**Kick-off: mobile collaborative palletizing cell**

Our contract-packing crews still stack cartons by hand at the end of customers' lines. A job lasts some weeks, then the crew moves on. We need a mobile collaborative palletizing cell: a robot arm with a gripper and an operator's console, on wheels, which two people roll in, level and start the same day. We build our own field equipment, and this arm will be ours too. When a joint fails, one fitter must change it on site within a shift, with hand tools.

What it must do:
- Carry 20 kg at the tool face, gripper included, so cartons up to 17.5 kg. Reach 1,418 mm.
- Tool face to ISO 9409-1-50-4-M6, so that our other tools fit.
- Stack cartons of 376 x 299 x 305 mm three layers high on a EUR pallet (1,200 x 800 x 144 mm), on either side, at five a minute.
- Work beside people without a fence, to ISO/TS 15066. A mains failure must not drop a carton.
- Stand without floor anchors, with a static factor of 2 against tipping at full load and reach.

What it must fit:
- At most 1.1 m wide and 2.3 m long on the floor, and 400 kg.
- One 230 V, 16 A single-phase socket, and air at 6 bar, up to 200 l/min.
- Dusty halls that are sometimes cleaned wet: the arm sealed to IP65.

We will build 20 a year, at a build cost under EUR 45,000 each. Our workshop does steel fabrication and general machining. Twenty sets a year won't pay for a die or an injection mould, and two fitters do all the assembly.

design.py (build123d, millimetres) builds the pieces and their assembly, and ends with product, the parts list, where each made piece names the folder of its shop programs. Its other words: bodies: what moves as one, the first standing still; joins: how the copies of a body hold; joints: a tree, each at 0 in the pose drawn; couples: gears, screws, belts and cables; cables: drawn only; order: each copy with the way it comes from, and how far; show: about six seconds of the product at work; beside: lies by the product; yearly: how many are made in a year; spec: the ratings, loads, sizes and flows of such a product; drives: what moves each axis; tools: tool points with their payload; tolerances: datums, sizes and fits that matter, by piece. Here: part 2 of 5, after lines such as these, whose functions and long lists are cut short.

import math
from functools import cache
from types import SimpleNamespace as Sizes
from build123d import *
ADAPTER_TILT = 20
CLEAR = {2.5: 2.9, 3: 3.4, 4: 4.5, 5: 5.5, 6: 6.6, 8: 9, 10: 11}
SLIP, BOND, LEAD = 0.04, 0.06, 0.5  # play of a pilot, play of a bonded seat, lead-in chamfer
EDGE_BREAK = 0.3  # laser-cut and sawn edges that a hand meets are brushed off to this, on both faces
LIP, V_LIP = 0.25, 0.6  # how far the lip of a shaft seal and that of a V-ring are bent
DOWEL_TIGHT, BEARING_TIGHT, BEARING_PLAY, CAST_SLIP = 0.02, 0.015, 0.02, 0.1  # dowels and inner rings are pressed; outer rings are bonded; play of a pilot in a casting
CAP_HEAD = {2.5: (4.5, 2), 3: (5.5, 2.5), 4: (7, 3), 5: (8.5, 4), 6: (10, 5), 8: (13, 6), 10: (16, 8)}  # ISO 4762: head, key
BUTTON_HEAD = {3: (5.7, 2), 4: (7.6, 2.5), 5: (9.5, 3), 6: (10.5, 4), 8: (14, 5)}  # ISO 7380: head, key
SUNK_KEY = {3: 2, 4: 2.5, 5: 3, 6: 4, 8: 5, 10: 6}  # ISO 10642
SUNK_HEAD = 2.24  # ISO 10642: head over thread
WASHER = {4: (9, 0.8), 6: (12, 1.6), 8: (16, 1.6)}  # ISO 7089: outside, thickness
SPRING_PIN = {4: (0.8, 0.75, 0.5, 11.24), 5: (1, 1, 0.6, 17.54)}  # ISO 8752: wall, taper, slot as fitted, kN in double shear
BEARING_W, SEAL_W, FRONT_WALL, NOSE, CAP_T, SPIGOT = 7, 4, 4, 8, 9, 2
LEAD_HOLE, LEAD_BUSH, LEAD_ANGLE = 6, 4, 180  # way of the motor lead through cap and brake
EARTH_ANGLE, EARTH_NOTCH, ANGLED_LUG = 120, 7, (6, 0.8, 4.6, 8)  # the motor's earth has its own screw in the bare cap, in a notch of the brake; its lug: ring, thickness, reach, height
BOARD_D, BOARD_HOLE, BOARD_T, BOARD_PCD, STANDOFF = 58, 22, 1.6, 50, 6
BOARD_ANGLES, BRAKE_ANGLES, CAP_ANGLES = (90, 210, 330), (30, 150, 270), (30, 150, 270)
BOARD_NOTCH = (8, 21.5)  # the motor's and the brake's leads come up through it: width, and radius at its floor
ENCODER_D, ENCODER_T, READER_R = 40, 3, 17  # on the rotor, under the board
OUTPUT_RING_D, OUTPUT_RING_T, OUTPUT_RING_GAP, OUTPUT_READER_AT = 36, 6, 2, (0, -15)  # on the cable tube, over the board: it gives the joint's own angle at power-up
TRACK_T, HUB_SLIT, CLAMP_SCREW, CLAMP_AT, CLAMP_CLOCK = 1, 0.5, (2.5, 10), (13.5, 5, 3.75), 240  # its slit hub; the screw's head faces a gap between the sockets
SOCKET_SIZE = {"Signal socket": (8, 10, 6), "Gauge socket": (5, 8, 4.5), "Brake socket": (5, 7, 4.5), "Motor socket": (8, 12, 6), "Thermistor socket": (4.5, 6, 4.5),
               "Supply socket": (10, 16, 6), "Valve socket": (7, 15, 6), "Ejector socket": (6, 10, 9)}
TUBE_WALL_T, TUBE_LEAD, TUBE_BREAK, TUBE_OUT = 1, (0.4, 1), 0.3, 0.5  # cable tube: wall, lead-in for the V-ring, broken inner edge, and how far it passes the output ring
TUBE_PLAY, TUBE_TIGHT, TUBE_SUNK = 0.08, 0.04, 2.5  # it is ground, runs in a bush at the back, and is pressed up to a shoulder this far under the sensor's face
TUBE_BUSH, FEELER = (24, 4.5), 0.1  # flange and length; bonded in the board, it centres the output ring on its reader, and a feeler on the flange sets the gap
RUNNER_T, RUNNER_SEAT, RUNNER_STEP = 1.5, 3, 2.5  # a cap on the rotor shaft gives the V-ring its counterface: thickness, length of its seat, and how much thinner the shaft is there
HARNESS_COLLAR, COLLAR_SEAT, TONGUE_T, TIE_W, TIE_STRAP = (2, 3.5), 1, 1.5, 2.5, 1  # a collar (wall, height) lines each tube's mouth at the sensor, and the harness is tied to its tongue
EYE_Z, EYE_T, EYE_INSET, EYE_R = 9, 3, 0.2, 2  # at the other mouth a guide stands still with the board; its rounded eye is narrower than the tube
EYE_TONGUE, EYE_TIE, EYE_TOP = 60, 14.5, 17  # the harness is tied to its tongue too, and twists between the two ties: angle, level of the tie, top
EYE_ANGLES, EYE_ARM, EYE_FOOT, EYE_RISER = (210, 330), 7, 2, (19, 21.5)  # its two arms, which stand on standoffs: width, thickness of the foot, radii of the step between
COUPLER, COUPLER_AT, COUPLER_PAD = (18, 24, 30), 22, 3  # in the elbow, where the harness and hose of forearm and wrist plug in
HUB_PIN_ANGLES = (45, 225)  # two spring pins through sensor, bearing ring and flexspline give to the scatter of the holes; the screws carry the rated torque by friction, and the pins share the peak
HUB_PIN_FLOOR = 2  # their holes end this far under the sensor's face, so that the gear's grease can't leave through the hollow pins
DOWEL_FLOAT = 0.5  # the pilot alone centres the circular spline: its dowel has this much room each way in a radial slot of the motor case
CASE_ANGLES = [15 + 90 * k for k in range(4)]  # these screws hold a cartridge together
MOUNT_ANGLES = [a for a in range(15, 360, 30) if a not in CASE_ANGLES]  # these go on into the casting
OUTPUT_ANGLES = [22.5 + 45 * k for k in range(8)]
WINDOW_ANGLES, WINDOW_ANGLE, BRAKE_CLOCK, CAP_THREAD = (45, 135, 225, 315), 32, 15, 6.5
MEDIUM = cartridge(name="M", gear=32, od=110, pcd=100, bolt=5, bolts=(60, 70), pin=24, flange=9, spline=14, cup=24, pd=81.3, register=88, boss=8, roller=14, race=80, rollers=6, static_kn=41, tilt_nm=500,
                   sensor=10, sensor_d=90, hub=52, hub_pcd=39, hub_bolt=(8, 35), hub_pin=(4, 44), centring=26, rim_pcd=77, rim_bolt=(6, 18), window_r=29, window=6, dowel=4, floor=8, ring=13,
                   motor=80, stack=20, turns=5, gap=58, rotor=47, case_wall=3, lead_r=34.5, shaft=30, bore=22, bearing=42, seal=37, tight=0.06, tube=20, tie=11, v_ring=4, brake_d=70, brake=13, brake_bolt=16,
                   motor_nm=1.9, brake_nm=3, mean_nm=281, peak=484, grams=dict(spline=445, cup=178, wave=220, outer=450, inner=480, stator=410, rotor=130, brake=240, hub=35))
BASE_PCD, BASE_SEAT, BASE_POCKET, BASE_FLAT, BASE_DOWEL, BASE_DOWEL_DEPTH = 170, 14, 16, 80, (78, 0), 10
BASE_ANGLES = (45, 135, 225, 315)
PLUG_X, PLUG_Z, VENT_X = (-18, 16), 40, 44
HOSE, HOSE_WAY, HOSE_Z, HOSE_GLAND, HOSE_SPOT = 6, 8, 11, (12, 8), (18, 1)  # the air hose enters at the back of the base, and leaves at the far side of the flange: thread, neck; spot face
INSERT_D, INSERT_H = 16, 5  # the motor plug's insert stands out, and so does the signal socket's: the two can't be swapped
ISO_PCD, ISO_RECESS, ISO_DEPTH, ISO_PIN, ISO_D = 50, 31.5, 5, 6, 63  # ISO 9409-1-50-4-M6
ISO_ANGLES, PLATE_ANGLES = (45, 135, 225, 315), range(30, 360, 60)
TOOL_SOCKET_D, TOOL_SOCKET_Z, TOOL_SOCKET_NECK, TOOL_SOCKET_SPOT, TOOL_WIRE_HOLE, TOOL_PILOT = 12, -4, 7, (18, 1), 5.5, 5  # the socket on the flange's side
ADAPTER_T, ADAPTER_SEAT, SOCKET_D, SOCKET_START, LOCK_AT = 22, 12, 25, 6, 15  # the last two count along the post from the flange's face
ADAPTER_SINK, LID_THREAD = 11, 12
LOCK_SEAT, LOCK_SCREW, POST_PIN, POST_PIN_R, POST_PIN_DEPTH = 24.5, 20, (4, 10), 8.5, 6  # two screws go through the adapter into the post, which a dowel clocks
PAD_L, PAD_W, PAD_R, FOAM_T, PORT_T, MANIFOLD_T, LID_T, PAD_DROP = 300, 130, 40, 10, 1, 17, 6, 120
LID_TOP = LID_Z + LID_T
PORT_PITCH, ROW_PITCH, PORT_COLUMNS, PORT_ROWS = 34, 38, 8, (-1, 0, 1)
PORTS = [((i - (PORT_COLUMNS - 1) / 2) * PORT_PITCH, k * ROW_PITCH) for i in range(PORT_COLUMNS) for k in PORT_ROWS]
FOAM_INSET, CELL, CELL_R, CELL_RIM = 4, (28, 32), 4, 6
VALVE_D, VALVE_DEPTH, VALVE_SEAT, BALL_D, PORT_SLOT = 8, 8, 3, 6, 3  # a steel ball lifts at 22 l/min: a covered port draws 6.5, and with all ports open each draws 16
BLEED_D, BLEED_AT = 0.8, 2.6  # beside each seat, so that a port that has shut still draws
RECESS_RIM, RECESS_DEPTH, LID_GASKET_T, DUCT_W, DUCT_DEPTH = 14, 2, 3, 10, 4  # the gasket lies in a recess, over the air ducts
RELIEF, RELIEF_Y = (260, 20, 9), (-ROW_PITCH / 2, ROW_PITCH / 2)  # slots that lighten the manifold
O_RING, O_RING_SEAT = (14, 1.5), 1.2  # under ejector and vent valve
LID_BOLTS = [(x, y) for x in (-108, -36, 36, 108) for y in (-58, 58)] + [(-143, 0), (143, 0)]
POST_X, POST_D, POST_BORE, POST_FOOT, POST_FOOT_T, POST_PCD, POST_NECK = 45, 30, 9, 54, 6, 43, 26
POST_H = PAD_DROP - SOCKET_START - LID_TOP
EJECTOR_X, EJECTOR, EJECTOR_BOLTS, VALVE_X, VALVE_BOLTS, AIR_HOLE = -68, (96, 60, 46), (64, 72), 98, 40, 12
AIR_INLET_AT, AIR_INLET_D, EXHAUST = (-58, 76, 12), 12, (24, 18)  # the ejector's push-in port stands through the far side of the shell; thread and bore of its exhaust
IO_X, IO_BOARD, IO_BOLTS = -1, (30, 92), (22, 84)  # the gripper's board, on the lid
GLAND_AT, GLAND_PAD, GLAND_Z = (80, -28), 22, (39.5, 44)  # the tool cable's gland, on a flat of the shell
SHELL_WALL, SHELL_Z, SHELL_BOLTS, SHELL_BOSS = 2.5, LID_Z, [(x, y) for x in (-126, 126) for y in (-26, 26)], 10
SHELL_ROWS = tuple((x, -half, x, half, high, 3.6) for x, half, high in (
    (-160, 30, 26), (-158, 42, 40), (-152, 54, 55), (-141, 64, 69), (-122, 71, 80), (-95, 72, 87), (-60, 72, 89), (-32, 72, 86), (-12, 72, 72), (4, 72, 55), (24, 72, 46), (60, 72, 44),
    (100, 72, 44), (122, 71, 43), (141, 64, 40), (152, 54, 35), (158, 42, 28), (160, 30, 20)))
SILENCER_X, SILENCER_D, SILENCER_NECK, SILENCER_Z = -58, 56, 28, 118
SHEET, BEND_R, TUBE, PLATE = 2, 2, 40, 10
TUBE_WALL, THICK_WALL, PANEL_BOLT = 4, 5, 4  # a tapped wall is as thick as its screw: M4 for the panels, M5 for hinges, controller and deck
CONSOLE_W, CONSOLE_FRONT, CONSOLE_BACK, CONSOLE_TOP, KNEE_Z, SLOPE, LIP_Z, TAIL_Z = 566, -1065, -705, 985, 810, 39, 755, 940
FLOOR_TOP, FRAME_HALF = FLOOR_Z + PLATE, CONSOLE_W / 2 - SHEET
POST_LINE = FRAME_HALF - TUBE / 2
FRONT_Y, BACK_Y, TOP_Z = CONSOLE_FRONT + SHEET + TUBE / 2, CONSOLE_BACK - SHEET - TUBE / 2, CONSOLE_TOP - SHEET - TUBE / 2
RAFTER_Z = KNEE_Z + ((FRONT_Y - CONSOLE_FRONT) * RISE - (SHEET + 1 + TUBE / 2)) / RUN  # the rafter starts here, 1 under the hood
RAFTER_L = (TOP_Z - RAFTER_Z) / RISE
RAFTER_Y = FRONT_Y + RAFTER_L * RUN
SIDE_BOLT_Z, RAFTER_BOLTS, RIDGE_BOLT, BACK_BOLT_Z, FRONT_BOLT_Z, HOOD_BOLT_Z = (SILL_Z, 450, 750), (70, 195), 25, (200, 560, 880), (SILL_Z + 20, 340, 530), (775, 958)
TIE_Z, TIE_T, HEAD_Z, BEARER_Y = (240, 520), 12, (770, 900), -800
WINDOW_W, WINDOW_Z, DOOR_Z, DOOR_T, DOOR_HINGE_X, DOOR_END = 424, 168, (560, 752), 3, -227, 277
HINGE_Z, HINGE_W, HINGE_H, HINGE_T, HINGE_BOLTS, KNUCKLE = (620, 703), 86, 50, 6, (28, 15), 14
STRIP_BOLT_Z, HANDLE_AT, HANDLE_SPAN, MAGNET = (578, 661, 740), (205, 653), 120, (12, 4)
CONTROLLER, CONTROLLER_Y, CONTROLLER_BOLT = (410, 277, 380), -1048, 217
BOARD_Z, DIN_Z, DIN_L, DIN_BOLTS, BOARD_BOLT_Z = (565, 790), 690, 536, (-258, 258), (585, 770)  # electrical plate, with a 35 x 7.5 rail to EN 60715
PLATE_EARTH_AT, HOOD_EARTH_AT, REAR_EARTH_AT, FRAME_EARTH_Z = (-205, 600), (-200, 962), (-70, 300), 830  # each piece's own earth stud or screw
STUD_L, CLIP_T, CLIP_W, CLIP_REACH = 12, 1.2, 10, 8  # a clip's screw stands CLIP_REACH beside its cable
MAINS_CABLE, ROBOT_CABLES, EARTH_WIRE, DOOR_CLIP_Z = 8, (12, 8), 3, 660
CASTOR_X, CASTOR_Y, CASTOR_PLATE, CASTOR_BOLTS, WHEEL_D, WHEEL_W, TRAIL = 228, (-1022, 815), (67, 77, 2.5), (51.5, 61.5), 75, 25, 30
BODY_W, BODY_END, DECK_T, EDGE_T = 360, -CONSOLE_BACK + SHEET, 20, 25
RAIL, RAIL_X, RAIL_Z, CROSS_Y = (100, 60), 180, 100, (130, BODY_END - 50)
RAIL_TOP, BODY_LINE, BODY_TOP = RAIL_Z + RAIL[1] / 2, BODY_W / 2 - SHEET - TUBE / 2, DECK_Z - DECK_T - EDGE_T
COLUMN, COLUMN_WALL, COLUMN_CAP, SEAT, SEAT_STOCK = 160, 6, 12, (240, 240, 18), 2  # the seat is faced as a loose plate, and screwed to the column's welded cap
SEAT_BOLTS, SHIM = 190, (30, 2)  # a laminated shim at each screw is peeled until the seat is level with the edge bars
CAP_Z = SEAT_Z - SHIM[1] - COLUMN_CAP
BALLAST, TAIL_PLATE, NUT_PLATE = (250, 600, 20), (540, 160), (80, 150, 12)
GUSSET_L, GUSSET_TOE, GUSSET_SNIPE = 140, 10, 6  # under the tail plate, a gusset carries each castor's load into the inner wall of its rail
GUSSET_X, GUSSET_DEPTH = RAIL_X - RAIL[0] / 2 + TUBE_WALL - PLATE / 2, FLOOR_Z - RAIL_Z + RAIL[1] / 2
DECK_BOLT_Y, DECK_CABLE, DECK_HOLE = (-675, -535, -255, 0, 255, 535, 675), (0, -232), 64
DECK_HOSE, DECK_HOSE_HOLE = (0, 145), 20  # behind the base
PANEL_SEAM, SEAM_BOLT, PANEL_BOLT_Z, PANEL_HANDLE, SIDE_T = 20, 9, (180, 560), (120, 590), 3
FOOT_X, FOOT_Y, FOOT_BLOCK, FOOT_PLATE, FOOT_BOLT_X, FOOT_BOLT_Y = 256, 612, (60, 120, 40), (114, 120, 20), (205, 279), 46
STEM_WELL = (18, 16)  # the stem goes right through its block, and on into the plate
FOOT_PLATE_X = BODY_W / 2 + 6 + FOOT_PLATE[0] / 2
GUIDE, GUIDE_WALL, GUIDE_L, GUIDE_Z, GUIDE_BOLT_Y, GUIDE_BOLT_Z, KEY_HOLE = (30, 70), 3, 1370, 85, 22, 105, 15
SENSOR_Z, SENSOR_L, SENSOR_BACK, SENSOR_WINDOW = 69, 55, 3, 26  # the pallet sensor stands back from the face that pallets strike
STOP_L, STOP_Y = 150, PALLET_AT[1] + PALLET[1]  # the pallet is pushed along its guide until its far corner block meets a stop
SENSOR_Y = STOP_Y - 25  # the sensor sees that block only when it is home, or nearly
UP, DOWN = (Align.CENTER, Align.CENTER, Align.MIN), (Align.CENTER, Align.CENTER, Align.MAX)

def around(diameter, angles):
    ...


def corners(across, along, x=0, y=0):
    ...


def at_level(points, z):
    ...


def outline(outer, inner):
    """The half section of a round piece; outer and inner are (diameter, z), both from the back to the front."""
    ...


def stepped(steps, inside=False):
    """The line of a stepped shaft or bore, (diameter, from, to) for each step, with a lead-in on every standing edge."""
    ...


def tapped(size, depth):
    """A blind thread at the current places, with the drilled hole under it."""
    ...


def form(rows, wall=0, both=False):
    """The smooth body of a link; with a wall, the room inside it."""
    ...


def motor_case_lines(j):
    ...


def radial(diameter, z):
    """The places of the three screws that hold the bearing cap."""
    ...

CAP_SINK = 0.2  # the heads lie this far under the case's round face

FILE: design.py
def make_motor_case(j):
    with BuildPart() as case:
        revolve(outline(*motor_case_lines(j)))
        with Locations(*around(j.pcd, MOUNT_ANGLES)):
            Hole(CLEAR[j.bolt] / 2)
        with Locations(*around(j.pcd, CASE_ANGLES)):
            Hole(j.bolt / 2)
        with BuildSketch():  # one dowel clocks circular spline, case and casting, and shares their torque
            with Locations((j.pcd / 2, 0)):
                SlotCenterToCenter(2 * DOWEL_FLOAT, j.bolt + SLIP)
        extrude(amount=j.flange, mode=Mode.SUBTRACT)
        with Locations(*radial(j.case_d, j.cap_front - CAP_T / 2)):
            CounterSinkHole(CLEAR[3] / 2, SUNK_HEAD * 3 / 2 + CAP_SINK, j.case_wall + 1, 90)
    return case.part


def bearing_cap_lines(j):
    return stepped([(j.motor + 1 - SLIP, -CAP_T, 0)]), stepped([(j.bearing - 3, -CAP_T, -BEARING_W), (j.bearing + BEARING_PLAY, -BEARING_W, 0)], inside=True)


def make_bearing_cap(j):
    with BuildPart() as cap:
        revolve(outline(*bearing_cap_lines(j)))
        with Locations(*around(BOARD_PCD, [a + BRAKE_CLOCK for a in BRAKE_ANGLES]), *around(2 * j.earth_r, [EARTH_ANGLE])):
            Hole(1.5)
        with Locations(*around(2 * j.lead_r, [LEAD_ANGLE])):
            Hole(LEAD_HOLE / 2)
        with Locations(*radial(j.motor + 1 - SLIP, -CAP_T / 2)):
            tapped(3, CAP_THREAD)
    return cap.part


def gear_case_lines(j):
    return stepped([(j.od, 0, j.cup + 1)]), stepped([(j.register, 0, j.cup + 1)], inside=True)


def make_gear_case(j):
    with BuildPart() as case:
        revolve(outline(*gear_case_lines(j)))
        with Locations(*around(j.pcd, CASE_ANGLES + MOUNT_ANGLES)):
            Hole(CLEAR[j.bolt] / 2)
    return case.part


def rotor_shaft_steps(j):
    """Seats for encoder ring, brake hub, rear bearing, magnets, front bearing with seal, wave generator and seal runner."""
    d, nose = j.shaft, j.flange + NOSE + 1
    return [(d - 2 - BOND, j.shaft_back, j.brake_back - 1), (d - 1 + j.tight, j.brake_back - 1, j.cap_back - 1), (d + BEARING_TIGHT, j.cap_back - 1, j.cap_front), (d + 3, j.cap_front, j.stack_back),
            (j.rotor - BOND, j.stack_back, j.stack_front), (j.rotor + 3, j.stack_front, j.stack_front + 2), (d + 3, j.stack_front + 2, j.wall_back), (d + BEARING_TIGHT, j.wall_back, nose),
            (d - 2 + j.tight, nose, j.wave_end), (d - RUNNER_STEP - BOND, j.wave_end, j.shaft_front)]


def rotor_shaft_lines(j):
    outer = stepped(rotor_shaft_steps(j))
    return outer, [(j.bore, outer[0][1]), (j.bore, outer[-1][1])]


def make_rotor_shaft(j):
    with BuildPart() as shaft:
        revolve(outline(*rotor_shaft_lines(j)))
    return shaft.part


def seal_runner_lines(j):
    """z = 0 on the shaft's end."""
    seat = j.shaft - RUNNER_STEP
    return ([(j.runner_d, -RUNNER_SEAT), (j.runner_d, RUNNER_T - TUBE_BREAK), (j.runner_d - 2 * TUBE_BREAK, RUNNER_T)],
            [(seat + 2 * TUBE_BREAK, -RUNNER_SEAT), (seat, TUBE_BREAK - RUNNER_SEAT), (seat, 0), (j.bore, 0), (j.bore, RUNNER_T)])


def make_seal_runner(j):
    with BuildPart() as runner:
        revolve(outline(*seal_runner_lines(j)))
    return runner.part


def torque_sensor_lines(j):
    back, seat, collar = -j.sensor - SPIGOT, j.tube - TUBE_PLAY - TUBE_TIGHT, j.tube + 2 * HARNESS_COLLAR[0] + 0.3
    return (stepped([(j.centring - SLIP, back, -j.sensor), (j.sensor_d - CAST_SLIP, -j.sensor, 0)]),
            [(seat + 2 * TUBE_BREAK, back), (seat, back + TUBE_BREAK), (seat, -TUBE_SUNK), (j.tube_bore, -TUBE_SUNK), (j.tube_bore, -COLLAR_SEAT), (collar, -COLLAR_SEAT), (collar, 0)])


def make_torque_sensor(j):
    """Hub and rim, joined by four webs that carry the strain gauges. Each pair of opposite webs is one bridge, in which tilt and side load cancel."""
    with BuildPart() as sensor:
        revolve(outline(*torque_sensor_lines(j)))
        with BuildSketch():
            for middle in WINDOW_ANGLES:
                with BuildLine(mode=Mode.PRIVATE) as path:
                    CenterArc((0, 0), j.window_r, middle - WINDOW_ANGLE, 2 * WINDOW_ANGLE)
                SlotArc(path.edge(), j.window)
        extrude(amount=-j.sensor, mode=Mode.SUBTRACT)
        with Locations(*around(j.hub_pcd, OUTPUT_ANGLES)):
            Hole(CLEAR[j.hub_bolt[0]] / 2)
        with Locations(*around(j.rim_pcd, OUTPUT_ANGLES)):
            Hole(j.rim_bolt[0] / 2)
        with Locations((j.rim_pcd / 2, 0)):
            Hole((j.dowel - DOWEL_TIGHT) / 2)
        with Locations((0, 0, -HUB_PIN_FLOOR)), Locations(*around(j.hub_pin[1], HUB_PIN_ANGLES)):
            Cylinder(j.hub_pin[0] / 2, j.sensor - HUB_PIN_FLOOR, align=DOWN, mode=Mode.SUBTRACT)
    return sensor.part


def make_cable_tube(j):
    (side, long), d, end, mouth = TUBE_LEAD, j.tube - TUBE_PLAY, j.tube_length, j.tube_bore + 2 * TUBE_BREAK
    with BuildPart() as tube:
        revolve(outline([(j.tube - 2 * side, 0), (d, long), (d, end - side), (j.tube - 2 * side, end)], [(mouth, 0), (j.tube_bore, TUBE_BREAK), (j.tube_bore, end - TUBE_BREAK), (mouth, end)]))
    return tube.part


def tube_bush_lines(j):
    """z = 0 on the board."""
    (flange, length), top, d = TUBE_BUSH, OUTPUT_RING_GAP - FEELER, BOARD_HOLE - 2 * BOND
    return ([(d - 2 * TUBE_BREAK, top - length), (d, top - length + TUBE_BREAK), (d, 0), (flange, 0), (flange, top)],
            [(j.tube + 2 * TUBE_BREAK, top - length), (j.tube, top - length + TUBE_BREAK), (j.tube, top)])


def make_tube_bush(j):
    with BuildPart() as bush:
        revolve(outline(*tube_bush_lines(j)))
    return bush.part


def make_cable_guide(j):
    """z = 0 on the board. It keeps the harness off the turning tube's edge and off the sockets."""
    bore, back, top, (near, far), pad = j.tube_bore - 2 * EYE_INSET, j.tube_bore + 2 * TONGUE_T, EYE_Z + EYE_T, EYE_RISER, STANDOFF + EYE_FOOT
    with BuildPart() as guide:
        with BuildSketch(Plane.XZ) as eye:
            with Locations((bore / 2, EYE_Z)):
                Rectangle((j.tube - bore) / 2 + HARNESS_COLLAR[0], EYE_T, align=Align.MIN)
            fillet(eye.vertices().group_by(Axis.X)[0].sort_by(Axis.Y)[1], EYE_R)
            fillet(eye.vertices().group_by(Axis.X)[0].sort_by(Axis.Y)[0], LEAD)
        revolve()
        with BuildSketch(Plane.XZ.rotated((0, 0, 180 - EYE_TONGUE / 2))) as tongue:
            Polygon((bore / 2, EYE_Z + LEAD), (back / 2, EYE_Z + LEAD), (back / 2, EYE_TOP - 1), (back / 2 + 0.5, EYE_TOP - 0.5), (back / 2 + 0.5, EYE_TOP), (bore / 2, EYE_TOP), align=None)
            fillet(tongue.vertices().group_by(Axis.X)[0].sort_by(Axis.Y)[1], 1)
        revolve(revolution_arc=EYE_TONGUE)
        for angle in EYE_ANGLES:
            with BuildSketch(Plane.XZ.rotated((0, 0, -angle))):
                Polygon((j.tube / 2 + 1, EYE_Z), (near, EYE_Z), (near, STANDOFF), (BOARD_D / 2 - 0.5, STANDOFF), (BOARD_D / 2 - 0.5, pad), (far, pad), (far, top - 1), (far - 1, top), (j.tube / 2 + 1, top), align=None)
            extrude(amount=EYE_ARM / 2, both=True)
        with Locations(*around(BOARD_PCD, [-a for a in EYE_ANGLES])):
            Hole(CLEAR[3] / 2)
    return guide.part


def make_harness_collar(j):
    """z = 0 on the sensor. The one in the elbow reaches on, and carries the coupler."""
    (wall, height), bore, back = HARNESS_COLLAR, j.tube_bore, j.tube_bore + 2 * TONGUE_T
    end, inner = COUPLER_AT if j is MEDIUM else j.tie + TIE_W + 1, bore - 2 * EYE_INSET
    with BuildPart() as collar:
        revolve(outline([(j.tube + 2 * wall, -COLLAR_SEAT), (j.tube + 2 * wall, height)], [(bore, -COLLAR_SEAT), (inner, 0), (inner, height - 1), (bore + 1.2, height)]))
        tongue = [(back + 1, height - 1), (back + 1, j.tie - TIE_W), (back, j.tie - TIE_W + 0.5), (back, j.tie + TIE_W - 0.5), (back + 1, j.tie + TIE_W), (back + 1, end)]
        revolve(outline(tongue, [(inner, height - 1), (inner, end)]).rotate(Axis.Z, 135), revolution_arc=90)
        if j is MEDIUM:
            with Locations((-(COUPLER[0] + COUPLER_PAD) / 2, 0, COUPLER_AT - 5)):
                Box(COUPLER_PAD, COUPLER[1], COUPLER[2] + 5, align=UP)
    return collar.part


def make_joint_board():
    width, floor = BOARD_NOTCH
    with BuildPart() as board:
        with BuildSketch():
            Circle(BOARD_D / 2)
            with Locations((-floor - width, 0)):
                RectangleRounded(2 * width, width, 1, mode=Mode.SUBTRACT)
        extrude(amount=BOARD_T)
        Hole(BOARD_HOLE / 2)
        with Locations(*around(BOARD_PCD, [-a for a in BOARD_ANGLES])):
            Hole(1.6)
    return board.part


# ================================================================ joint cartridge: bought pieces
def ring(outside, inside, low, high):
    with BuildPart() as piece:
        revolve(outline([(outside, low), (outside, high)], [(inside, low), (inside, high)]))
    return piece.part


def make_circular_spline(j):
    with BuildPart() as spline:
        revolve(outline([(j.od, 0), (j.od, j.spline), (j.register - SLIP, j.spline), (j.register - SLIP, j.spline + SPIGOT)],
                        [(j.register, 0), (j.register, SPIGOT), (j.pd + 0.2, SPIGOT), (j.pd + 0.2, j.spline + SPIGOT)]))  # the fine teeth are drawn smooth
        with Locations(*around(j.pcd, CASE_ANGLES + MOUNT_ANGLES)):
            Hole(CLEAR[j.bolt] / 2)
        with Locations((j.pcd / 2, 0)):
            Hole((j.bolt - DOWEL_TIGHT) / 2)
    return spline.part


def make_flexspline(j):
    """z = 0 on the boss's face."""
    rim, d = SPIGOT - j.spline - j.cup, j.pd - 0.6
    with BuildPart() as cup:
        revolve(outline([(d, rim), (d, -j.cup), (d - 1, 1 - j.cup), (d - 1, -3.6), (d - 7, -0.6), (j.hub, -0.6), (j.hub, 0), (j.centring - SLIP, 0), (j.centring - SLIP, SPIGOT)],
                        [(d - 3 + 2 * TUBE_BREAK, rim), (d - 3, rim + 1), (d - 3, -4), (d - 8, -1.6), (j.hub, -1.6), (j.hub, -j.boss), (j.tube + 1, -j.boss), (j.tube + 1, SPIGOT)]))
        with Locations(*around(j.hub_pcd, OUTPUT_ANGLES)):
            Hole(j.hub_bolt[0] / 2)
        with Locations(*around(j.hub_pin[1], HUB_PIN_ANGLES)):
            Hole(j.hub_pin[0] / 2)
    return cup.part


def make_wave_generator(j):
    """z = 0 on the motor case's flange."""
    # The oval cam, which presses the cup's teeth into the spline at two places, is drawn round
    d, dish, web = j.pd - 3.8, j.bearing + 10, max(j.spline, NOSE + 5)
    with BuildPart() as plug:
        revolve(outline([(d, SPIGOT + 0.5), (d, web - 2 * LEAD), (d - 2 * LEAD, web), (j.shaft + 8, web), (j.shaft + 8, j.wave_end - j.flange)],
                        [(dish, SPIGOT + 0.5), (dish, NOSE + 1), (j.shaft - 2, NOSE + 1), (j.shaft - 2, j.wave_end - j.flange)]))
        with BuildSketch(Plane.XY.offset(web)):  # gap between the races of its thin bearing
            Circle(d * 0.46)
            Circle(d * 0.41, mode=Mode.SUBTRACT)
        extrude(amount=-2, mode=Mode.SUBTRACT)
    return plug.part


def raceway(j, play=0):
    """The vee in which the crossed rollers run."""
    half, d = j.rollers / math.sqrt(2), j.race + play
    return [(d, 0), (d, j.roller / 2 - half), (d + 2 * half, j.roller / 2), (d, j.roller / 2 + half), (d, j.roller)]


def make_roller_outer_ring(j):
    with BuildPart() as outer:
        revolve(outline([(j.register - SLIP, -SPIGOT), (j.register - SLIP, 0), (j.od, 0), (j.od, j.roller - LEAD), (j.od - 2 * LEAD, j.roller)], [(j.pd + 1, -SPIGOT), (j.pd + 1, 0), *raceway(j, 0.1)]))
        with Locations(*around(j.pcd, CASE_ANGLES + MOUNT_ANGLES)):
            Hole(CLEAR[j.bolt] / 2)
    return outer.part


def make_roller_inner_ring(j):
    """With its row of rollers, drawn as a ridge."""
    with BuildPart() as inner:
        revolve(outline([(j.hub, -1), (j.hub, 0), *raceway(j), (j.hub, j.roller), (j.hub, j.roller + 2)], [(j.centring, -1), (j.centring, j.roller + 2)]))
        with Locations(*around(j.hub_pcd, OUTPUT_ANGLES)):
            Hole(CLEAR[j.hub_bolt[0]] / 2)
        with Locations(*around(j.hub_pin[1], HUB_PIN_ANGLES)):
            Hole(j.hub_pin[0] / 2)
    return inner.part


def make_stator(j):
    with BuildPart() as stator:
        coil, e = j.motor - 6, j.turns
        revolve(outline([(coil - 2, -e), (coil, 1 - e), (coil, 0), (j.motor, 0), (j.motor, j.stack), (coil, j.stack), (coil, j.stack + e - 1), (coil - 2, j.stack + e)],
                        [(j.gap + 2, -e), (j.gap + 2, 0), (j.gap, 0), (j.gap, j.stack), (j.gap + 2, j.stack), (j.gap + 2, j.stack + e)]))
    return stator.part


def make_rotor(j):
    return ring(j.gap - 1.2, j.rotor, 0, j.stack)


def make_bearing_inner(j):
    return ring(j.shaft + 3.8, j.shaft, 0, BEARING_W)


def make_bearing_outer(j):
    return ring(j.bearing, j.shaft + 3.9, 0, BEARING_W)


def lip_seal(outside, shaft):
    with BuildPart() as seal:
        revolve(outline([(outside, 0), (outside, SEAL_W)], [(shaft + 1, 0), (shaft + 1, 1), (shaft - 2 * LIP, 2), (shaft + 0.5, 2.5), (outside - 2, 2.5), (outside - 2, SEAL_W)]))
    return seal.part


def make_shaft_seal(j):
    return lip_seal(j.seal, j.shaft)


def make_output_seal(j):
    return lip_seal(j.seal_d, j.od)


def make_v_ring(j):
    """Stretched onto the cable tube, it keeps the gear's grease out of the rotor shaft; z = 0 on the seal runner."""
    d, c, bore = j.tube, j.v_ring, 0.96 * j.tube
    with BuildPart() as seal:
        revolve(outline([(d + 2 * c - 1, -V_LIP), (d + 2 * c, 0.1), (d + 0.8 * c, 0.65 * c), (d + 2 * c, 0.75 * c), (d + 2 * c - 1, 1.5 * c)], [(d + 2 * c - 3, -V_LIP), (bore, 0.55 * c), (bore, 1.5 * c)]))
    return seal.part


BRAKE_SINK = 3.5


def make_brake(j):
    """Coil, springs and armature; z = 0 on the bearing cap."""
    with BuildPart() as brake:
        revolve(outline([(j.brake_d, -j.brake), (j.brake_d, 0)], [(j.shaft + 5.2, -j.brake), (j.shaft + 5.2, -4.1), (44.2, -4.1), (44.2, -1.4), (j.shaft + 5.2, -1.4), (j.shaft + 5.2, 0)]))
        with Locations(Location((0, 0, -j.brake), (180, 0, 0))):
            with Locations(*around(BOARD_PCD, [-a - BRAKE_CLOCK for a in BRAKE_ANGLES])):
                CounterBoreHole(CLEAR[3] / 2, 3, BRAKE_SINK)
            with Locations(*around(BOARD_PCD, [-a for a in BOARD_ANGLES])):
                Hole(1.5, 7)
        with Locations((-j.lead_r - 4, 0)):  # notch for the motor's lead, in which its own comes out
            Box(14, LEAD_HOLE, 3 * j.brake, mode=Mode.SUBTRACT)
        with Locations(Rot(0, 0, EARTH_ANGLE) * Pos(j.earth_r + EARTH_NOTCH / 2, 0)):
            Box(2 * EARTH_NOTCH, EARTH_NOTCH, 3 * j.brake, mode=Mode.SUBTRACT)
    return brake.part


def make_brake_disc(j):
    with BuildPart() as disc:
        revolve(outline([(j.shaft + 5, -j.brake), (j.shaft + 5, -4), (44, -4), (44, -1.5), (j.shaft + 5, -1.5), (j.shaft + 5, -1)], [(j.shaft - 1, -j.brake), (j.shaft - 1, -1)]))
    return disc.part


def make_lead_bush():
    return ring(LEAD_HOLE, LEAD_BUSH, -CAP_T, 0)


def make_encoder_ring(j):
    return ring(ENCODER_D, j.shaft - 2, 0, ENCODER_T)


def make_encoder_reader():
    with BuildPart() as reader:
        Box(5, 6, 1.4, align=DOWN)
    return reader.part

def make_output_ring(j):
    """The tracks are whole; the hub behind them is slit."""
    (x, seat, z), (d, _), size = CLAMP_AT, CLAMP_SCREW, OUTPUT_RING_D
    with BuildPart() as encoder:
        add(ring(size, j.tube, 0, OUTPUT_RING_T))
        with Locations((0, 0, TRACK_T)):
            Box(size, size, HUB_SLIT, align=(Align.MIN, Align.CENTER, Align.MIN), mode=Mode.SUBTRACT)
            Box(size, 2 * HUB_SLIT, size, align=(Align.MIN, Align.CENTER, Align.MIN), mode=Mode.SUBTRACT)
        with Locations((x - d, seat, TRACK_T)):
            Box(size, size, size, align=Align.MIN, mode=Mode.SUBTRACT)
        with Locations(Location((x, seat, z), (-90, 0, 0))):
            CounterBoreHole(d / 2, CLEAR[d] / 2, seat)
    return encoder.part


def make_output_reader():
    with BuildPart() as reader:
        Box(5, 5, 1.4, align=UP)
    return reader.part


def make_socket(name):
    """With its plug in it."""
    size = SOCKET_SIZE[name]
    with BuildPart() as socket:
        Box(*size, align=UP)
        with Locations((size[0] / 2, 0, size[2] - 2)):  # key and latch
            Box(1.6, 3, 2, align=UP)
    return socket.part


def make_cable_tie(j):
    """Round a tongue and the harness. It is drawn round, before it is pulled onto the cables"""
    inside = j.tube_bore + 2 * TONGUE_T
    with BuildPart() as tie:
        add(ring(inside + 2 * TIE_STRAP, inside, -TIE_W / 2, TIE_W / 2))
        with Locations((0, inside / 2 + 1.8, 0)):
            Box(5, 3.6, 4.7)
    return tie.part


def make_coupler_tie():
    with BuildPart() as tie:
        with BuildSketch():
            with Locations((-COUPLER_PAD / 2, 0)):
                RectangleRounded(COUPLER[0] + COUPLER_PAD + 2 * TIE_STRAP, COUPLER[1] + 2 * TIE_STRAP, TIE_STRAP)
                Rectangle(COUPLER[0] + COUPLER_PAD, COUPLER[1], mode=Mode.SUBTRACT)
        extrude(amount=TIE_W / 2, both=True)
        with Locations((COUPLER[0] / 2 + 1.8, 0, 0)):
            Box(3.6, 5, 4.7)
    return tie.part


def make_elbow_coupler():
    """Socket and plug, mated."""
    with BuildPart() as coupler:
        Box(*COUPLER, align=UP)
        with Locations((COUPLER[0] / 2, 0, COUPLER[2] / 2)):  # latch
            Box(4, 6, 12, align=UP)
    return coupler.part


def make_standoff():
    with BuildPart() as standoff:
        with BuildSketch():
            RegularPolygon(2.5, 6, major_radius=False)
        extrude(amount=STANDOFF)
        Cylinder(1.5, 6, align=DOWN)
        with Locations((0, 0, STANDOFF)):
            Hole(1.5, 5)
    return standoff.part


def make_angled_lug():
    d, thickness, reach, height = ANGLED_LUG
    with BuildPart() as lug:
        with BuildSketch():
            Circle(d / 2)
            Rectangle(reach, d / 2, align=(Align.MIN, Align.CENTER))
            Circle(1.6, mode=Mode.SUBTRACT)
        extrude(amount=thickness)
        with Locations((reach, 0)):
            Cylinder(1.4, height, align=UP)
    return lug.part


def make_strain_gauge():
    with BuildPart() as gauge:
        Box(4, 3.5, 0.5, align=UP)
    return gauge.part


def screw_in(head, head_h, thread, length, sides=0):
    """A fitting with a threaded neck; z = 0 under its head."""
    with BuildPart() as fitting:
        with BuildSketch():
            RegularPolygon(head / 2, sides, major_radius=False) if sides else Circle(head / 2)
        extrude(amount=head_h)
        Cylinder(thread / 2, length, align=DOWN)
    return fitting.part


def make_base_socket(signal=False):
    """The motor socket has pins in a well, the signal socket an insert that stands out."""
    body = screw_in(25, 5, 20, 16, 6)
    with BuildPart() as socket:
        add(body)
        Cylinder(11.5, 14, align=UP)
        with Locations((0, 0, 14)):
            if signal:
                Cylinder(INSERT_D / 2 - 0.1, INSERT_H, align=UP)
            else:
                Hole(INSERT_D / 2, INSERT_H)
    return socket.part


def make_plug_ring(signal=False):
    d, end = (INSERT_D, 8 + INSERT_H) if signal else (INSERT_D - 0.2, 8 - INSERT_H)
    with BuildPart() as nut:
        revolve(outline([(26, 0), (28, 1), (28, 15), (23, 18)], [(23, 0), (23, 8), (d, 8), (d, end), (0, end), (0, 18)]))
    return nut.part


def make_plug_boot():
    with BuildPart() as boot:
        revolve(outline([(19, 18), (19, 36), (14, 58)], [(0, 18), (0, 58)]))
    return boot.part


def make_breather():
    body = screw_in(17, 5, 12, 8, 6)
    with BuildPart() as breather:
        add(body)
        Cylinder(7.5, 12, align=UP)
    return breather.part


def make_tool_socket():
    body = screw_in(15, 3, TOOL_SOCKET_D, TOOL_SOCKET_NECK, 6)
    with BuildPart() as socket:
        add(body)
        Cylinder(7, 10, align=UP)
        with Locations((0, 0, 10)):
            Hole(TOOL_SOCKET_D / 2, 7)
    return socket.part


TOOL_PLUG_BEND, TOOL_PLUG_TAIL = 26, 26


def make_tool_plug_ring():
    """z = 0 on the flange, as for its socket."""
    with BuildPart() as nut:
        revolve(outline([(TOOL_SOCKET_D, 3.5), (TOOL_SOCKET_D, 10), (16, 10), (16, 19)], [(0, 3.5), (0, 19)]))
    return nut.part


def make_tool_plug_body():
    with BuildPart() as body:
        revolve(outline([(14, 19), (14, TOOL_PLUG_BEND + 5), (10, TOOL_PLUG_BEND + 7)], [(0, 19), (0, TOOL_PLUG_BEND + 7)]))
        with Locations(Location((0, 0, TOOL_PLUG_BEND), (0, 90, 0))):
            Cone(5, 3.5, TOOL_PLUG_TAIL, align=UP)
    return body.part


# ================================================================ gripper
POST_WAY = Rot(ADAPTER_TILT, 0, 0)  # from the flange's axis to the post's
ADAPTER_PIN_AT = POST_WAY * Pos(0, POST_PIN_R, SOCKET_START)


def adapter_line():
    return stepped([(ISO_RECESS - SLIP, 0.5 - ISO_DEPTH, 0), (ISO_D, 0, ADAPTER_T)])


def lock_places(radius):
    """The two screws that hold the post in the adapter."""
    return [POST_WAY * Location((side * radius, 0, LOCK_AT), (0, side * 90, 0)) for side in (1, -1)]


def make_adapter():
    with BuildPart() as adapter:
        revolve(outline(adapter_line(), [(0, 0.5 - ISO_DEPTH), (0, ADAPTER_T)]))
        with Locations(*at_level(around(ISO_PCD, ISO_ANGLES), ADAPTER_T)):
            CounterBoreHole(CLEAR[6] / 2, ADAPTER_SINK / 2, ADAPTER_T - ADAPTER_SEAT)
        with Locations((0, ISO_PCD / 2)):
            Hole((ISO_PIN - DOWEL_TIGHT) / 2)
        with Locations(POST_WAY * Pos(0, 0, SOCKET_START)):
            Cylinder(SOCKET_D / 2, 2 * ADAPTER_T, align=UP, mode=Mode.SUBTRACT)
        with Locations(ADAPTER_PIN_AT):
            Hole((POST_PIN[0] - DOWEL_TIGHT) / 2, POST_PIN_DEPTH)
        with Locations(*lock_places(ISO_D / 2 + 1)):
            CounterBoreHole(CLEAR[6] / 2, ADAPTER_SINK / 2, ISO_D / 2 + 1 - LOCK_SEAT, ISO_D / 2 - 5)
    return adapter.part


def post_lines():
    neck = POST_H - POST_NECK
    outer = stepped([(POST_FOOT, 0, POST_FOOT_T), (POST_D, POST_FOOT_T, neck), (SOCKET_D - SLIP, neck, POST_H)])
    return [*outer[:-2], (SOCKET_D - SLIP, POST_H - 2 * LEAD), (SOCKET_D - SLIP - 4 * LEAD, POST_H)], [(POST_BORE, 0), (POST_BORE, POST_H)]


POST_LOCKS = [Location((0, -side * SOCKET_D / 2, POST_H + SOCKET_START - LOCK_AT), (side * 90, 0, 0)) for side in (1, -1)]  # +z outward
POST_PIN_AT = Pos(POST_PIN_R, 0, POST_H)


def make_post():
    with BuildPart() as post:
        revolve(outline(*post_lines()))
        with Locations(*around(POST_PCD, ISO_ANGLES)):
            Hole(CLEAR[5] / 2)
        with Locations(*POST_LOCKS):
            Hole(3, SOCKET_D / 2)
        with Locations(POST_PIN_AT):
            Hole(POST_PIN[0] / 2, POST_PIN_DEPTH)
    return post.part


def pad_plate(thickness, inset=0):
    with BuildPart() as plate:
        with BuildSketch():
            RectangleRounded(PAD_L - 2 * inset, PAD_W - 2 * inset, PAD_R - inset)
        extrude(amount=thickness)
    return plate.part


def make_foam_pad():
    blank, rim = pad_plate(FOAM_T, FOAM_INSET), FOAM_INSET + CELL_RIM
    with BuildPart() as foam:
        add(blank)
        with BuildSketch():
            with Locations(*PORTS):
                RectangleRounded(*CELL, CELL_R)
            RectangleRounded(PAD_L - 2 * rim, PAD_W - 2 * rim, PAD_R - rim, mode=Mode.INTERSECT)
        extrude(amount=FOAM_T, mode=Mode.SUBTRACT)
    return foam.part


def make_port_plate():
    """Its slots let the air past the balls that rest on them."""
    blank = edges_broken(pad_plate(PORT_T))
    with BuildPart() as plate:
        add(blank)
        with BuildSketch():
            with Locations(*PORTS):
                SlotOverall(VALVE_D, PORT_SLOT)
        extrude(amount=PORT_T, mode=Mode.SUBTRACT)
    return plate.part


LID_AIR = [(EJECTOR_X, 0), (VALVE_X, 0)]
DUCTS = [*zip(PORTS[:len(PORT_ROWS)], PORTS[-len(PORT_ROWS):]), ((EJECTOR_X, -ROW_PITCH), (EJECTOR_X, ROW_PITCH))]  # one along each row of ports, and one across under the ejector
BLEEDS = [(x, y + BLEED_AT) for x, y in PORTS]


def make_manifold():
    """A ball flies up and shuts its seat where no carton covers the port."""
    blank, recess = pad_plate(MANIFOLD_T), pad_plate(RECESS_DEPTH, RECESS_RIM)
    with BuildPart() as manifold:
        add(blank)
        with Locations((0, 0, MANIFOLD_T - RECESS_DEPTH)):
            add(recess, mode=Mode.SUBTRACT)
        with BuildSketch(Plane.XY.offset(MANIFOLD_T - RECESS_DEPTH)):
            for start, end in DUCTS:
                SlotCenterPoint((Vector(start) + Vector(end)) / 2, end, DUCT_W)
        extrude(amount=-DUCT_DEPTH, mode=Mode.SUBTRACT)
        with Locations(*PORTS):
            Cylinder(VALVE_D / 2, VALVE_DEPTH, align=UP, mode=Mode.SUBTRACT)
            Hole(VALVE_SEAT / 2)
        with Locations(*BLEEDS):
            Hole(BLEED_D / 2)
        with BuildSketch():
            with Locations(*[(0, y) for y in RELIEF_Y]):
                SlotOverall(*RELIEF[:2])
        extrude(amount=RELIEF[2], mode=Mode.SUBTRACT)
        with Locations(*at_level(LID_BOLTS, MANIFOLD_T)):
            tapped(4, LID_THREAD)
    return manifold.part


def make_lid_gasket():
    """As cut; the lid, to which it sticks, squeezes it by a third. It roofs the ducts, so that no screw hole opens into the vacuum."""
    blank = pad_plate(LID_GASKET_T, RECESS_RIM + 0.5)
    with BuildPart() as gasket:
        add(blank)
        with Locations(*LID_AIR):
            Hole(AIR_HOLE / 2)
    return gasket.part


LID_THREADS = {5: [(POST_X + x, y) for x, y in around(POST_PCD, ISO_ANGLES)], 4: corners(*EJECTOR_BOLTS, EJECTOR_X) + [(VALVE_X, y) for y in (-VALVE_BOLTS / 2, VALVE_BOLTS / 2)] + SHELL_BOLTS,
               3: corners(*IO_BOLTS, IO_X)}


def make_lid():
    blank = pad_plate(LID_T)
    with BuildPart() as lid:
        add(blank)
        with Locations(*LID_BOLTS):
            Hole(CLEAR[4] / 2)
        with Locations(*LID_AIR):
            Hole(AIR_HOLE / 2)
        for size, places in LID_THREADS.items():
            with Locations(*places):
                Hole(size / 2)
    return lid.part


def make_gripper_board():
    with BuildPart() as board:
        with BuildSketch():
            RectangleRounded(*IO_BOARD, 2)
        extrude(amount=BOARD_T)
        with Locations(*corners(*IO_BOLTS)):
            Hole(1.6)
    return board.part


VALVE_TOP = (20, 16, 48)  # the vent valve's head stands through the shell
SHELL_SEAT = 10


def make_gripper_shell():
    room_rows = tuple((r[0] * (1 - SHELL_WALL / SHELL_ROWS[-1][0]), r[1], r[2] * (1 - SHELL_WALL / SHELL_ROWS[-1][0]), *r[3:]) for r in SHELL_ROWS)
    skin, room = form(SHELL_ROWS, 0, True), form(room_rows, SHELL_WALL, True)
    with BuildPart() as inside:
        add(room)
        with Locations(*at_level(SHELL_BOLTS, LID_T)):
            Cylinder(SHELL_BOSS / 2 + 1, 100, align=UP, mode=Mode.SUBTRACT)
    with BuildPart() as shell:
        add(skin)
        with Locations((0, 0, 1)):
            Box(2 * PAD_L, 2 * PAD_W, PAD_W, align=UP, mode=Mode.INTERSECT)
        add(inside.part, mode=Mode.SUBTRACT)
        with Locations((*GLAND_AT, GLAND_Z[0])):
            Cylinder(GLAND_PAD / 2, GLAND_Z[1] - GLAND_Z[0], align=UP)
            Hole(6.2, 10)
        with Locations(*at_level(SHELL_BOLTS, LID_T + SHELL_SEAT)):
            Hole(CLEAR[4] / 2, SHELL_SEAT)
            Cylinder(4, 100, align=UP, mode=Mode.SUBTRACT)
        with Locations((POST_X, 0)):
            Hole(POST_D / 2 + 0.5)
        with Locations((SILENCER_X, 0)):
            Hole(SILENCER_NECK / 2 + 0.5)
        with Locations((VALVE_X, 0)):
            Box(VALVE_TOP[0] + 1, VALVE_TOP[1] + 1, 200, mode=Mode.SUBTRACT)
        with BuildSketch(Plane.XZ.offset(-EJECTOR[1] / 2)):  # a notch, open below, drops over the air inlet
            with Locations((AIR_INLET_AT[0], 0)):
                SlotCenterPoint((0, 0), (0, LID_T + AIR_INLET_AT[2]), AIR_INLET_D + 1)
        extrude(amount=-PAD_W / 2, mode=Mode.SUBTRACT)
    return shell.part


GLAND_H = 22


def make_gland(bore):
    body = screw_in(15, 3.5, *HOSE_GLAND, 6)
    with BuildPart() as gland:
        add(body)
        revolve(outline([(12, 3.5), (12, 5.5), (16.7, 5.5), (16.7, 16), (12, GLAND_H)], [(0, 3.5), (0, GLAND_H)]))
        Hole(bore / 2)
    return gland.part


def make_gland_nut():
    return nut(12, 15, 3)


def air_port(depth):
    """The port in the underside of a unit, with the seat of its O-ring."""
    Cylinder(AIR_HOLE / 2, depth, align=UP, mode=Mode.SUBTRACT)
    Cylinder(O_RING[0] / 2 + O_RING[1], O_RING_SEAT, align=UP, mode=Mode.SUBTRACT)


def make_port_seal():
    with BuildPart() as seal:
        Torus(sum(O_RING) / 2, O_RING[1] / 2)
    return seal.part


def make_ejector():
    """With its supply valve inside."""
    (length, width, height), (x, y, z) = EJECTOR, AIR_INLET_AT
    with BuildPart() as ejector:
        with BuildSketch():
            RectangleRounded(length, EJECTOR_BOLTS[1] + 12, 6)
        extrude(amount=5)
        with BuildSketch():
            RectangleRounded(length, width, 4)
        extrude(amount=height)
        with Locations(*corners(*EJECTOR_BOLTS)):
            Hole(CLEAR[4] / 2)
        air_port(12)
        with Locations((SILENCER_X - EJECTOR_X, 0, height)):
            Hole(EXHAUST[0] / 2, 12)
        with Locations(Location((x - EJECTOR_X, y, z), (-90, 0, 0))):
            Cylinder(AIR_INLET_D / 2, y - width / 2, align=DOWN)
            Hole(HOSE / 2, 16)
    return ejector.part


def make_silencer():
    """z = 0 on the ejector; the disc is porous."""
    top, (d, bore) = SILENCER_Z - LID_TOP - EJECTOR[2], EXHAUST
    with BuildPart() as silencer:
        revolve(outline([(d, -10), (d, 0), (SILENCER_NECK, 0), (SILENCER_NECK, top), (SILENCER_D, top), (SILENCER_D, top + 4), (SILENCER_D - 6, top + 6)], [(bore, -10), (bore, top + 2), (0, top + 2), (0, top + 6)]))
    return silencer.part


def make_vent_valve():
    with BuildPart() as valve:
        Box(24, VALVE_BOLTS + 12, 5, align=UP)
        Box(24, 26, 26, align=UP)
        Box(*VALVE_TOP, align=UP)
        with Locations((0, -VALVE_BOLTS / 2), (0, VALVE_BOLTS / 2)):
            Hole(CLEAR[4] / 2)
        air_port(10)
    return valve.part


def make_valve_ball():
    with BuildPart() as ball:
        Sphere(BALL_D / 2)
    return ball.part


# ================================================================ standard fasteners
def key_socket(across, top, depth):
    with BuildSketch(Plane.XY.offset(top)) as hexagon:
        RegularPolygon(across / 2, 6, major_radius=False)
    extrude(hexagon.sketch, -depth, mode=Mode.SUBTRACT)


def make_screw(standard, d, length):
    tip = [(0.8 * d, -length), (d, 0.1 * d - length)]
    with BuildPart() as screw:
        if standard == "ISO4762":
            (head, key), top = CAP_HEAD[d], d
            line = [*tip, (d, 0), (head, 0), (head, 0.9 * d), (head - 0.2 * d, top)]
        elif standard == "ISO7380":
            (head, key), top = BUTTON_HEAD[d], 0.55 * d
            line = [*tip, (d, 0), (head, 0), (head, 0.15 * top), (0.85 * head, 0.55 * top), (0.5 * head, top)]
        else:
            key, top = SUNK_KEY[d], 0
            line = [*tip, (d, -(SUNK_HEAD - 1) * d / 2), (SUNK_HEAD * d, 0)]
        revolve(outline(line, [(0, -length), (0, top)]))
        key_socket(key, top, 0.4 * d)
    return screw.part


def make_washer_screw(d, length):
    """A cap screw with its captive washer; z = 0 under the washer."""
    screw, (outside, thickness) = make_screw("ISO4762", d, length), WASHER[d]
    with BuildPart() as unit:
        with Locations((0, 0, thickness)):
            add(screw)
        Cylinder(outside / 2, thickness, align=UP)
    return unit.part


def make_dowel(d, length):
    with BuildPart() as dowel:
        Cylinder(d / 2, length, align=UP)
        chamfer(dowel.edges().filter_by(GeomType.CIRCLE), 0.1 * d)
    return dowel.part


def make_spring_pin(j):
    """As fitted, with its slot toward +y."""
    d = j.hub_pin[0]
    wall, taper, slot, _ = SPRING_PIN[d]
    with BuildPart() as pin:
        revolve(outline([(d - wall, -j.hub_stack), (d, taper - j.hub_stack), (d, -taper), (d - wall, 0)], [(d - 2 * wall, -j.hub_stack), (d - 2 * wall, 0)]))
        with Locations((0, d / 2)):
            Box(slot, d, j.hub_stack, align=DOWN, mode=Mode.SUBTRACT)
    return pin.part


def nut(thread, across, height):
    with BuildPart() as piece:
        with BuildSketch():
            RegularPolygon(across / 2, 6, major_radius=False)
        extrude(amount=height)
        Hole(thread / 2)
    return piece.part


def make_lock_nut():
    with BuildPart() as piece:
        with BuildSketch():
            RegularPolygon(4, 6, major_radius=False)
        extrude(amount=4.7)
        with Locations((0, 0, 4.7)):
            Cone(3.75, 3.2, 1.5, align=UP)
        Hole(2.5)
    return piece.part


def make_clinch_stud():
    with BuildPart() as stud:
        revolve(outline([(5, 0), (5, STUD_L - 0.6), (3.8, STUD_L)], [(0, 0), (0, STUD_L)]))
    return stud.part


# ================================================================ frames: sawn tube, along z from 0
def tube(section, wall, length, holes=(), start=0, end=0, brushed=False):
    """holes: (side, along, across, diameter, thread or 0), each through one wall. start, end: mitres, which lean with x. brushed: no panel covers it, so its ends are broken and its holes countersunk."""
    return Sizes(w=section[0], h=section[1], wall=wall, length=length, holes=list(holes), start=start, end=end, brushed=brushed)


def threads(sides, places, size=PANEL_BOLT, across=0):
    return [(side, along, across, size, size) for side in sides for along in places]


def plain(side, places, diameter, across=0):
    return [(side, along, across, diameter, 0) for along in places]


SQUARE, X_SIDES, Y_SIDES = (TUBE, TUBE), ((1, 0), (-1, 0)), ((0, 1), (0, -1))
CROSS_BAR, BODY_POST = 2 * POST_LINE - TUBE, BODY_TOP - TUBE - RAIL_TOP
KNEE_MITRE, CROWN_MITRE = (90 - SLOPE) / 2, SLOPE / 2
HINGE_FIXED_X = DOOR_HINGE_X - HINGE_BOLTS[0]
HINGE_BOLT_Z = [z + k * HINGE_BOLTS[1] for z in HINGE_Z for k in (-1, 1)]


def over_floor(levels):
    return [z - FLOOR_TOP for z in levels]


FRONT_POST_HOLES = threads(Y_SIDES, over_floor(SIDE_BOLT_Z)) + threads(X_SIDES[:1], over_floor((*FRONT_BOLT_Z, HOOD_BOLT_Z[0])))
UPRIGHT_BOLTS, UPRIGHT_TIES = [z - RAIL_TOP for z in PANEL_BOLT_Z], [z - RAIL_TOP for z in TIE_Z]
TUBES = {
    "Hinge post": tube(SQUARE, THICK_WALL, RAFTER_Z - FLOOR_TOP, FRONT_POST_HOLES + threads(X_SIDES[:1], over_floor(STRIP_BOLT_Z)) + threads(Y_SIDES[:1], over_floor([DOOR_CLIP_Z]))
                       + threads(X_SIDES[:1], over_floor(HINGE_BOLT_Z), 5, HINGE_FIXED_X + POST_LINE), end=KNEE_MITRE),
    "Latch post": tube(SQUARE, TUBE_WALL, RAFTER_Z - FLOOR_TOP, FRONT_POST_HOLES + plain(X_SIDES[0], over_floor(HANDLE_AT[1:]), MAGNET[0] + 0.1), end=KNEE_MITRE),
    "Rear post": tube(SQUARE, TUBE_WALL, CONSOLE_TOP - SHEET - 3 - FLOOR_TOP, threads(Y_SIDES, over_floor((*SIDE_BOLT_Z, HOOD_BOLT_Z[1] - 8)))
                      + threads(X_SIDES[1:], over_floor((*BACK_BOLT_Z, HOOD_BOLT_Z[1]))) + threads(X_SIDES[:1], over_floor((*BOARD_BOLT_Z, FRAME_EARTH_Z)))),
    "Rafter": tube(SQUARE, TUBE_WALL, RAFTER_L, threads(Y_SIDES, RAFTER_BOLTS), -KNEE_MITRE, CROWN_MITRE),
    "Ridge": tube(SQUARE, TUBE_WALL, BACK_Y - TUBE / 2 - RAFTER_Y, threads(Y_SIDES, [RIDGE_BOLT]), -CROWN_MITRE),
    "Side sill": tube(SQUARE, TUBE_WALL, BACK_Y - FRONT_Y - TUBE, threads(Y_SIDES[:1], [(BACK_Y - FRONT_Y - TUBE) / 2])),
    "Bearer": tube(SQUARE, THICK_WALL, CROSS_BAR, threads(X_SIDES[:1], [CROSS_BAR / 2 - CONTROLLER_BOLT, CROSS_BAR / 2 + CONTROLLER_BOLT], 5) + threads(Y_SIDES[:1], [CROSS_BAR / 2])),
    "Head bar": tube(SQUARE, TUBE_WALL, CROSS_BAR),
    "Rail": tube(RAIL, TUBE_WALL, 2 * BODY_END, plain(Y_SIDES[0], [BODY_END + i * FOOT_Y + k * FOOT_BOLT_Y for i in (-1, 1) for k in (-1, 1)], CLEAR[8], FOOT_BOLT_X[0] - RAIL_X), brushed=True),
    "Cross member": tube(RAIL, TUBE_WALL, 2 * RAIL_X - RAIL[0], brushed=True),
    "Column": tube((COLUMN, COLUMN), COLUMN_WALL, CAP_Z - RAIL_Z + RAIL[1] / 2, brushed=True),
    "Front upright": tube(SQUARE, TUBE_WALL, BODY_POST, threads(X_SIDES, UPRIGHT_BOLTS) + plain(Y_SIDES[1], UPRIGHT_TIES, CLEAR[8]) + plain(Y_SIDES[0], UPRIGHT_TIES, KEY_HOLE)),
    "Middle upright": tube(SQUARE, TUBE_WALL, BODY_POST, [hole for k in (-1, 1) for hole in threads(X_SIDES[:1], UPRIGHT_BOLTS, across=k * SEAM_BOLT)] + threads(X_SIDES[1:], UPRIGHT_BOLTS[1:])),
    "Rear upright": tube(SQUARE, TUBE_WALL, BODY_POST, threads((*X_SIDES, Y_SIDES[0]), UPRIGHT_BOLTS)),
    "Top rail": tube(SQUARE, THICK_WALL, 2 * BODY_END, threads(Y_SIDES[:1], [BODY_END + y for y in DECK_BOLT_Y], 5)),
    "Pallet guide": tube(GUIDE, GUIDE_WALL, GUIDE_L, [hole for side, bolt, eye in zip(X_SIDES, (KEY_HOLE, CLEAR[8]), (SENSOR_WINDOW, 12.5))
                                                      for hole in plain(side, [GUIDE_L / 2 + i * FOOT_Y + k * GUIDE_BOLT_Y for i in (-1, 1) for k in (-1, 1)], bolt, GUIDE_BOLT_Z - GUIDE_Z)
                                                      + plain(side, [GUIDE_L / 2 + i * SENSOR_Y for i in (-1, 1)], eye, SENSOR_Z - GUIDE_Z)], brushed=True),  # at both ends, so that it serves on either side
    "Pallet stop": tube(GUIDE, GUIDE_WALL, STOP_L, brushed=True),
}


def wall_place(t, side, along, across):
    """A point on a tube's outer face."""
    return (side[0] * t.w / 2, across, along) if side[0] else (across, side[1] * t.h / 2, along)


def make_tube(name):
    t = TUBES[name]
    with BuildPart() as piece:
        with BuildSketch(Plane.XY.offset(-t.w)):
            RectangleRounded(t.w, t.h, 1.5 * t.wall)
            RectangleRounded(t.w - 2 * t.wall, t.h - 2 * t.wall, 0.5 * t.wall, mode=Mode.SUBTRACT)
        extrude(amount=t.length + 2 * t.w)
        split(bisect_by=Plane(Location((0, 0, 0), (0, -t.start, 0))), keep=Keep.TOP)
        split(bisect_by=Plane(Location((0, 0, t.length), (0, -t.end, 0))), keep=Keep.BOTTOM)
        if t.brushed:
            chamfer(piece.faces().filter_by(Plane.XY).edges(), EDGE_BREAK)
        for side, along, across, d, _ in t.holes:
            with Locations(Plane(wall_place(t, side, along, across), z_dir=(*side, 0))):
                if t.brushed:
                    CounterSinkHole(d / 2, d / 2 + LEAD, t.wall + 1, 90)
                else:
                    Hole(d / 2, t.wall + 1)
    return piece.part


CLIP_X = [x + side * (d / 2 + CLIP_REACH) for x, d, side in zip(PLUG_X, ROBOT_CABLES, (-1, 1))]  # screws of the clips that hold the arm's two cables
CLIP_THREAD = 10


def make_tie_bar():
    """Flat bar; y = 0 on the face that the chassis is bolted to."""
    with BuildPart() as bar:
        with Locations((0, -TIE_T / 2, 0)):
            Box(CROSS_BAR, TIE_T, TUBE)
        with Locations(Plane.XZ), Locations((-BODY_LINE, 0), (BODY_LINE, 0)):
            Hole(4)
        with Locations(*[Location((x, -TIE_T / 2, -TUBE / 2), (180, 0, 0)) for x in CLIP_X]):
            tapped(PANEL_BOLT, CLIP_THREAD)
    return bar.part


# ================================================================ plates and panels: flat on z = 0
def plate(length, width, thickness, radius=2, at=(0, 0)):
    with BuildPart() as blank:
        with BuildSketch():
            with Locations(at):
                RectangleRounded(length, width, radius)
        extrude(amount=thickness)
    return blank.part


def drilled(blank, *patterns):
    """A blank with through holes; each pattern is a diameter and its places."""
    with BuildPart() as piece:
        add(blank)
        for d, places in patterns:
            with Locations(*places):
                Hole(d / 2)
    return piece.part


def edges_broken(blank):
    with BuildPart() as piece:
        add(blank)
        chamfer([edge for face in piece.faces().filter_by(Plane.XY) for edge in face.outer_wire().edges()], EDGE_BREAK)
    return piece.part


def castor_holes(y):
    return [p for x in (-CASTOR_X, CASTOR_X) for p in corners(*CASTOR_BOLTS, x, y)]


FLOOR_Y, TAIL_Y = (FRONT_Y + BACK_Y) / 2, BODY_END + TAIL_PLATE[1] / 2
BALLAST_Y = sum(CROSS_Y) / 2
DECK_BOLTS = [(x, y) for x in (-BODY_LINE, BODY_LINE) for y in DECK_BOLT_Y]
NUT_PLATE_THREADS = [(FOOT_BOLT_X[0] - RAIL_X, y) for y in (-FOOT_BOLT_Y, FOOT_BOLT_Y)]
FOOT_PLATE_BOLTS = [(x - FOOT_PLATE_X, y) for x in FOOT_BOLT_X for y in (-FOOT_BOLT_Y, FOOT_BOLT_Y)]


def make_console_floor():
    return drilled(edges_broken(plate(2 * FRAME_HALF, BACK_Y - FRONT_Y + TUBE, PLATE)), (8, castor_holes(CASTOR_Y[0] - FLOOR_Y)))


def make_tail_plate():
    blank = edges_broken(plate(*TAIL_PLATE, PLATE))
    with BuildPart() as tail:
        add(blank)
        with Locations(*at_level(castor_holes(CASTOR_Y[1] - TAIL_Y), PLATE)):
            CounterSinkHole(4, 4 + LEAD, None, 90)
    return tail.part


def make_tail_gusset():
    """x along the tail plate, y down from it. Its corner is cut off to clear the plate's weld."""
    with BuildPart() as gusset:
        with BuildSketch():
            Polygon((GUSSET_SNIPE, 0), (GUSSET_L, 0), (GUSSET_L, GUSSET_TOE), (0, GUSSET_DEPTH), (0, GUSSET_SNIPE), align=None)
        extrude(amount=PLATE)
    return gusset.part


def make_column_cap():
    return drilled(plate(*SEAT[:2], COLUMN_CAP, 10), (10, corners(SEAT_BOLTS, SEAT_BOLTS)))


SEAT_SINK = 0.5  # the heads lie this far under the face


def make_arm_seat():
    blank = drilled(plate(*SEAT, 10), (8, around(BASE_PCD, BASE_ANGLES)))
    with BuildPart() as seat:
        add(blank)
        with Locations(*at_level(corners(SEAT_BOLTS, SEAT_BOLTS), SEAT[2])):
            CounterSinkHole(CLEAR[10] / 2, SUNK_HEAD * 10 / 2 + SEAT_SINK, None, 90)
    return seat.part


def make_seat_shim():
    return ring(SHIM[0], CLEAR[10], 0, SHIM[1])


def make_ballast():
    return plate(*BALLAST, 10)


def make_nut_plate():
    """It lies in the rail's end, and spreads the pull of a foot's screws."""
    return drilled(plate(*NUT_PLATE, 6), (8, NUT_PLATE_THREADS))


def make_deck():
    blank = drilled(edges_broken(plate(BODY_W, -2 * CONSOLE_BACK, DECK_T, 4)), (CLEAR[8], around(BASE_PCD, BASE_ANGLES)), (DECK_HOLE, [DECK_CABLE]), (DECK_HOSE_HOLE, [DECK_HOSE]), (6 - DOWEL_TIGHT, [BASE_DOWEL]))
    with BuildPart() as deck:
        add(blank)
        with Locations(*at_level(DECK_BOLTS, DECK_T)):
            CounterSinkHole(CLEAR[5] / 2, SUNK_HEAD * 5 / 2, None, 90)
    return deck.part

def make_edge_bar():
    with BuildPart() as bar:
        Box(TUBE, -2 * CONSOLE_BACK, EDGE_T, align=UP)
        with Locations(*[(0, y) for y in DECK_BOLT_Y]):
            Hole(CLEAR[5] / 2)
    return bar.part


def make_foot_plate():
    blank = plate(*FOOT_PLATE, 6)
    with BuildPart() as foot:
        add(blank)
        with Locations(*at_level(FOOT_PLATE_BOLTS, FOOT_PLATE[2])):
            CounterSinkHole(CLEAR[8] / 2, SUNK_HEAD * 8 / 2, None, 90)
        with Locations((FOOT_X - FOOT_PLATE_X, 0)):
            Cylinder(STEM_WELL[0] / 2, STEM_WELL[1], align=UP, mode=Mode.SUBTRACT)
    return foot.part
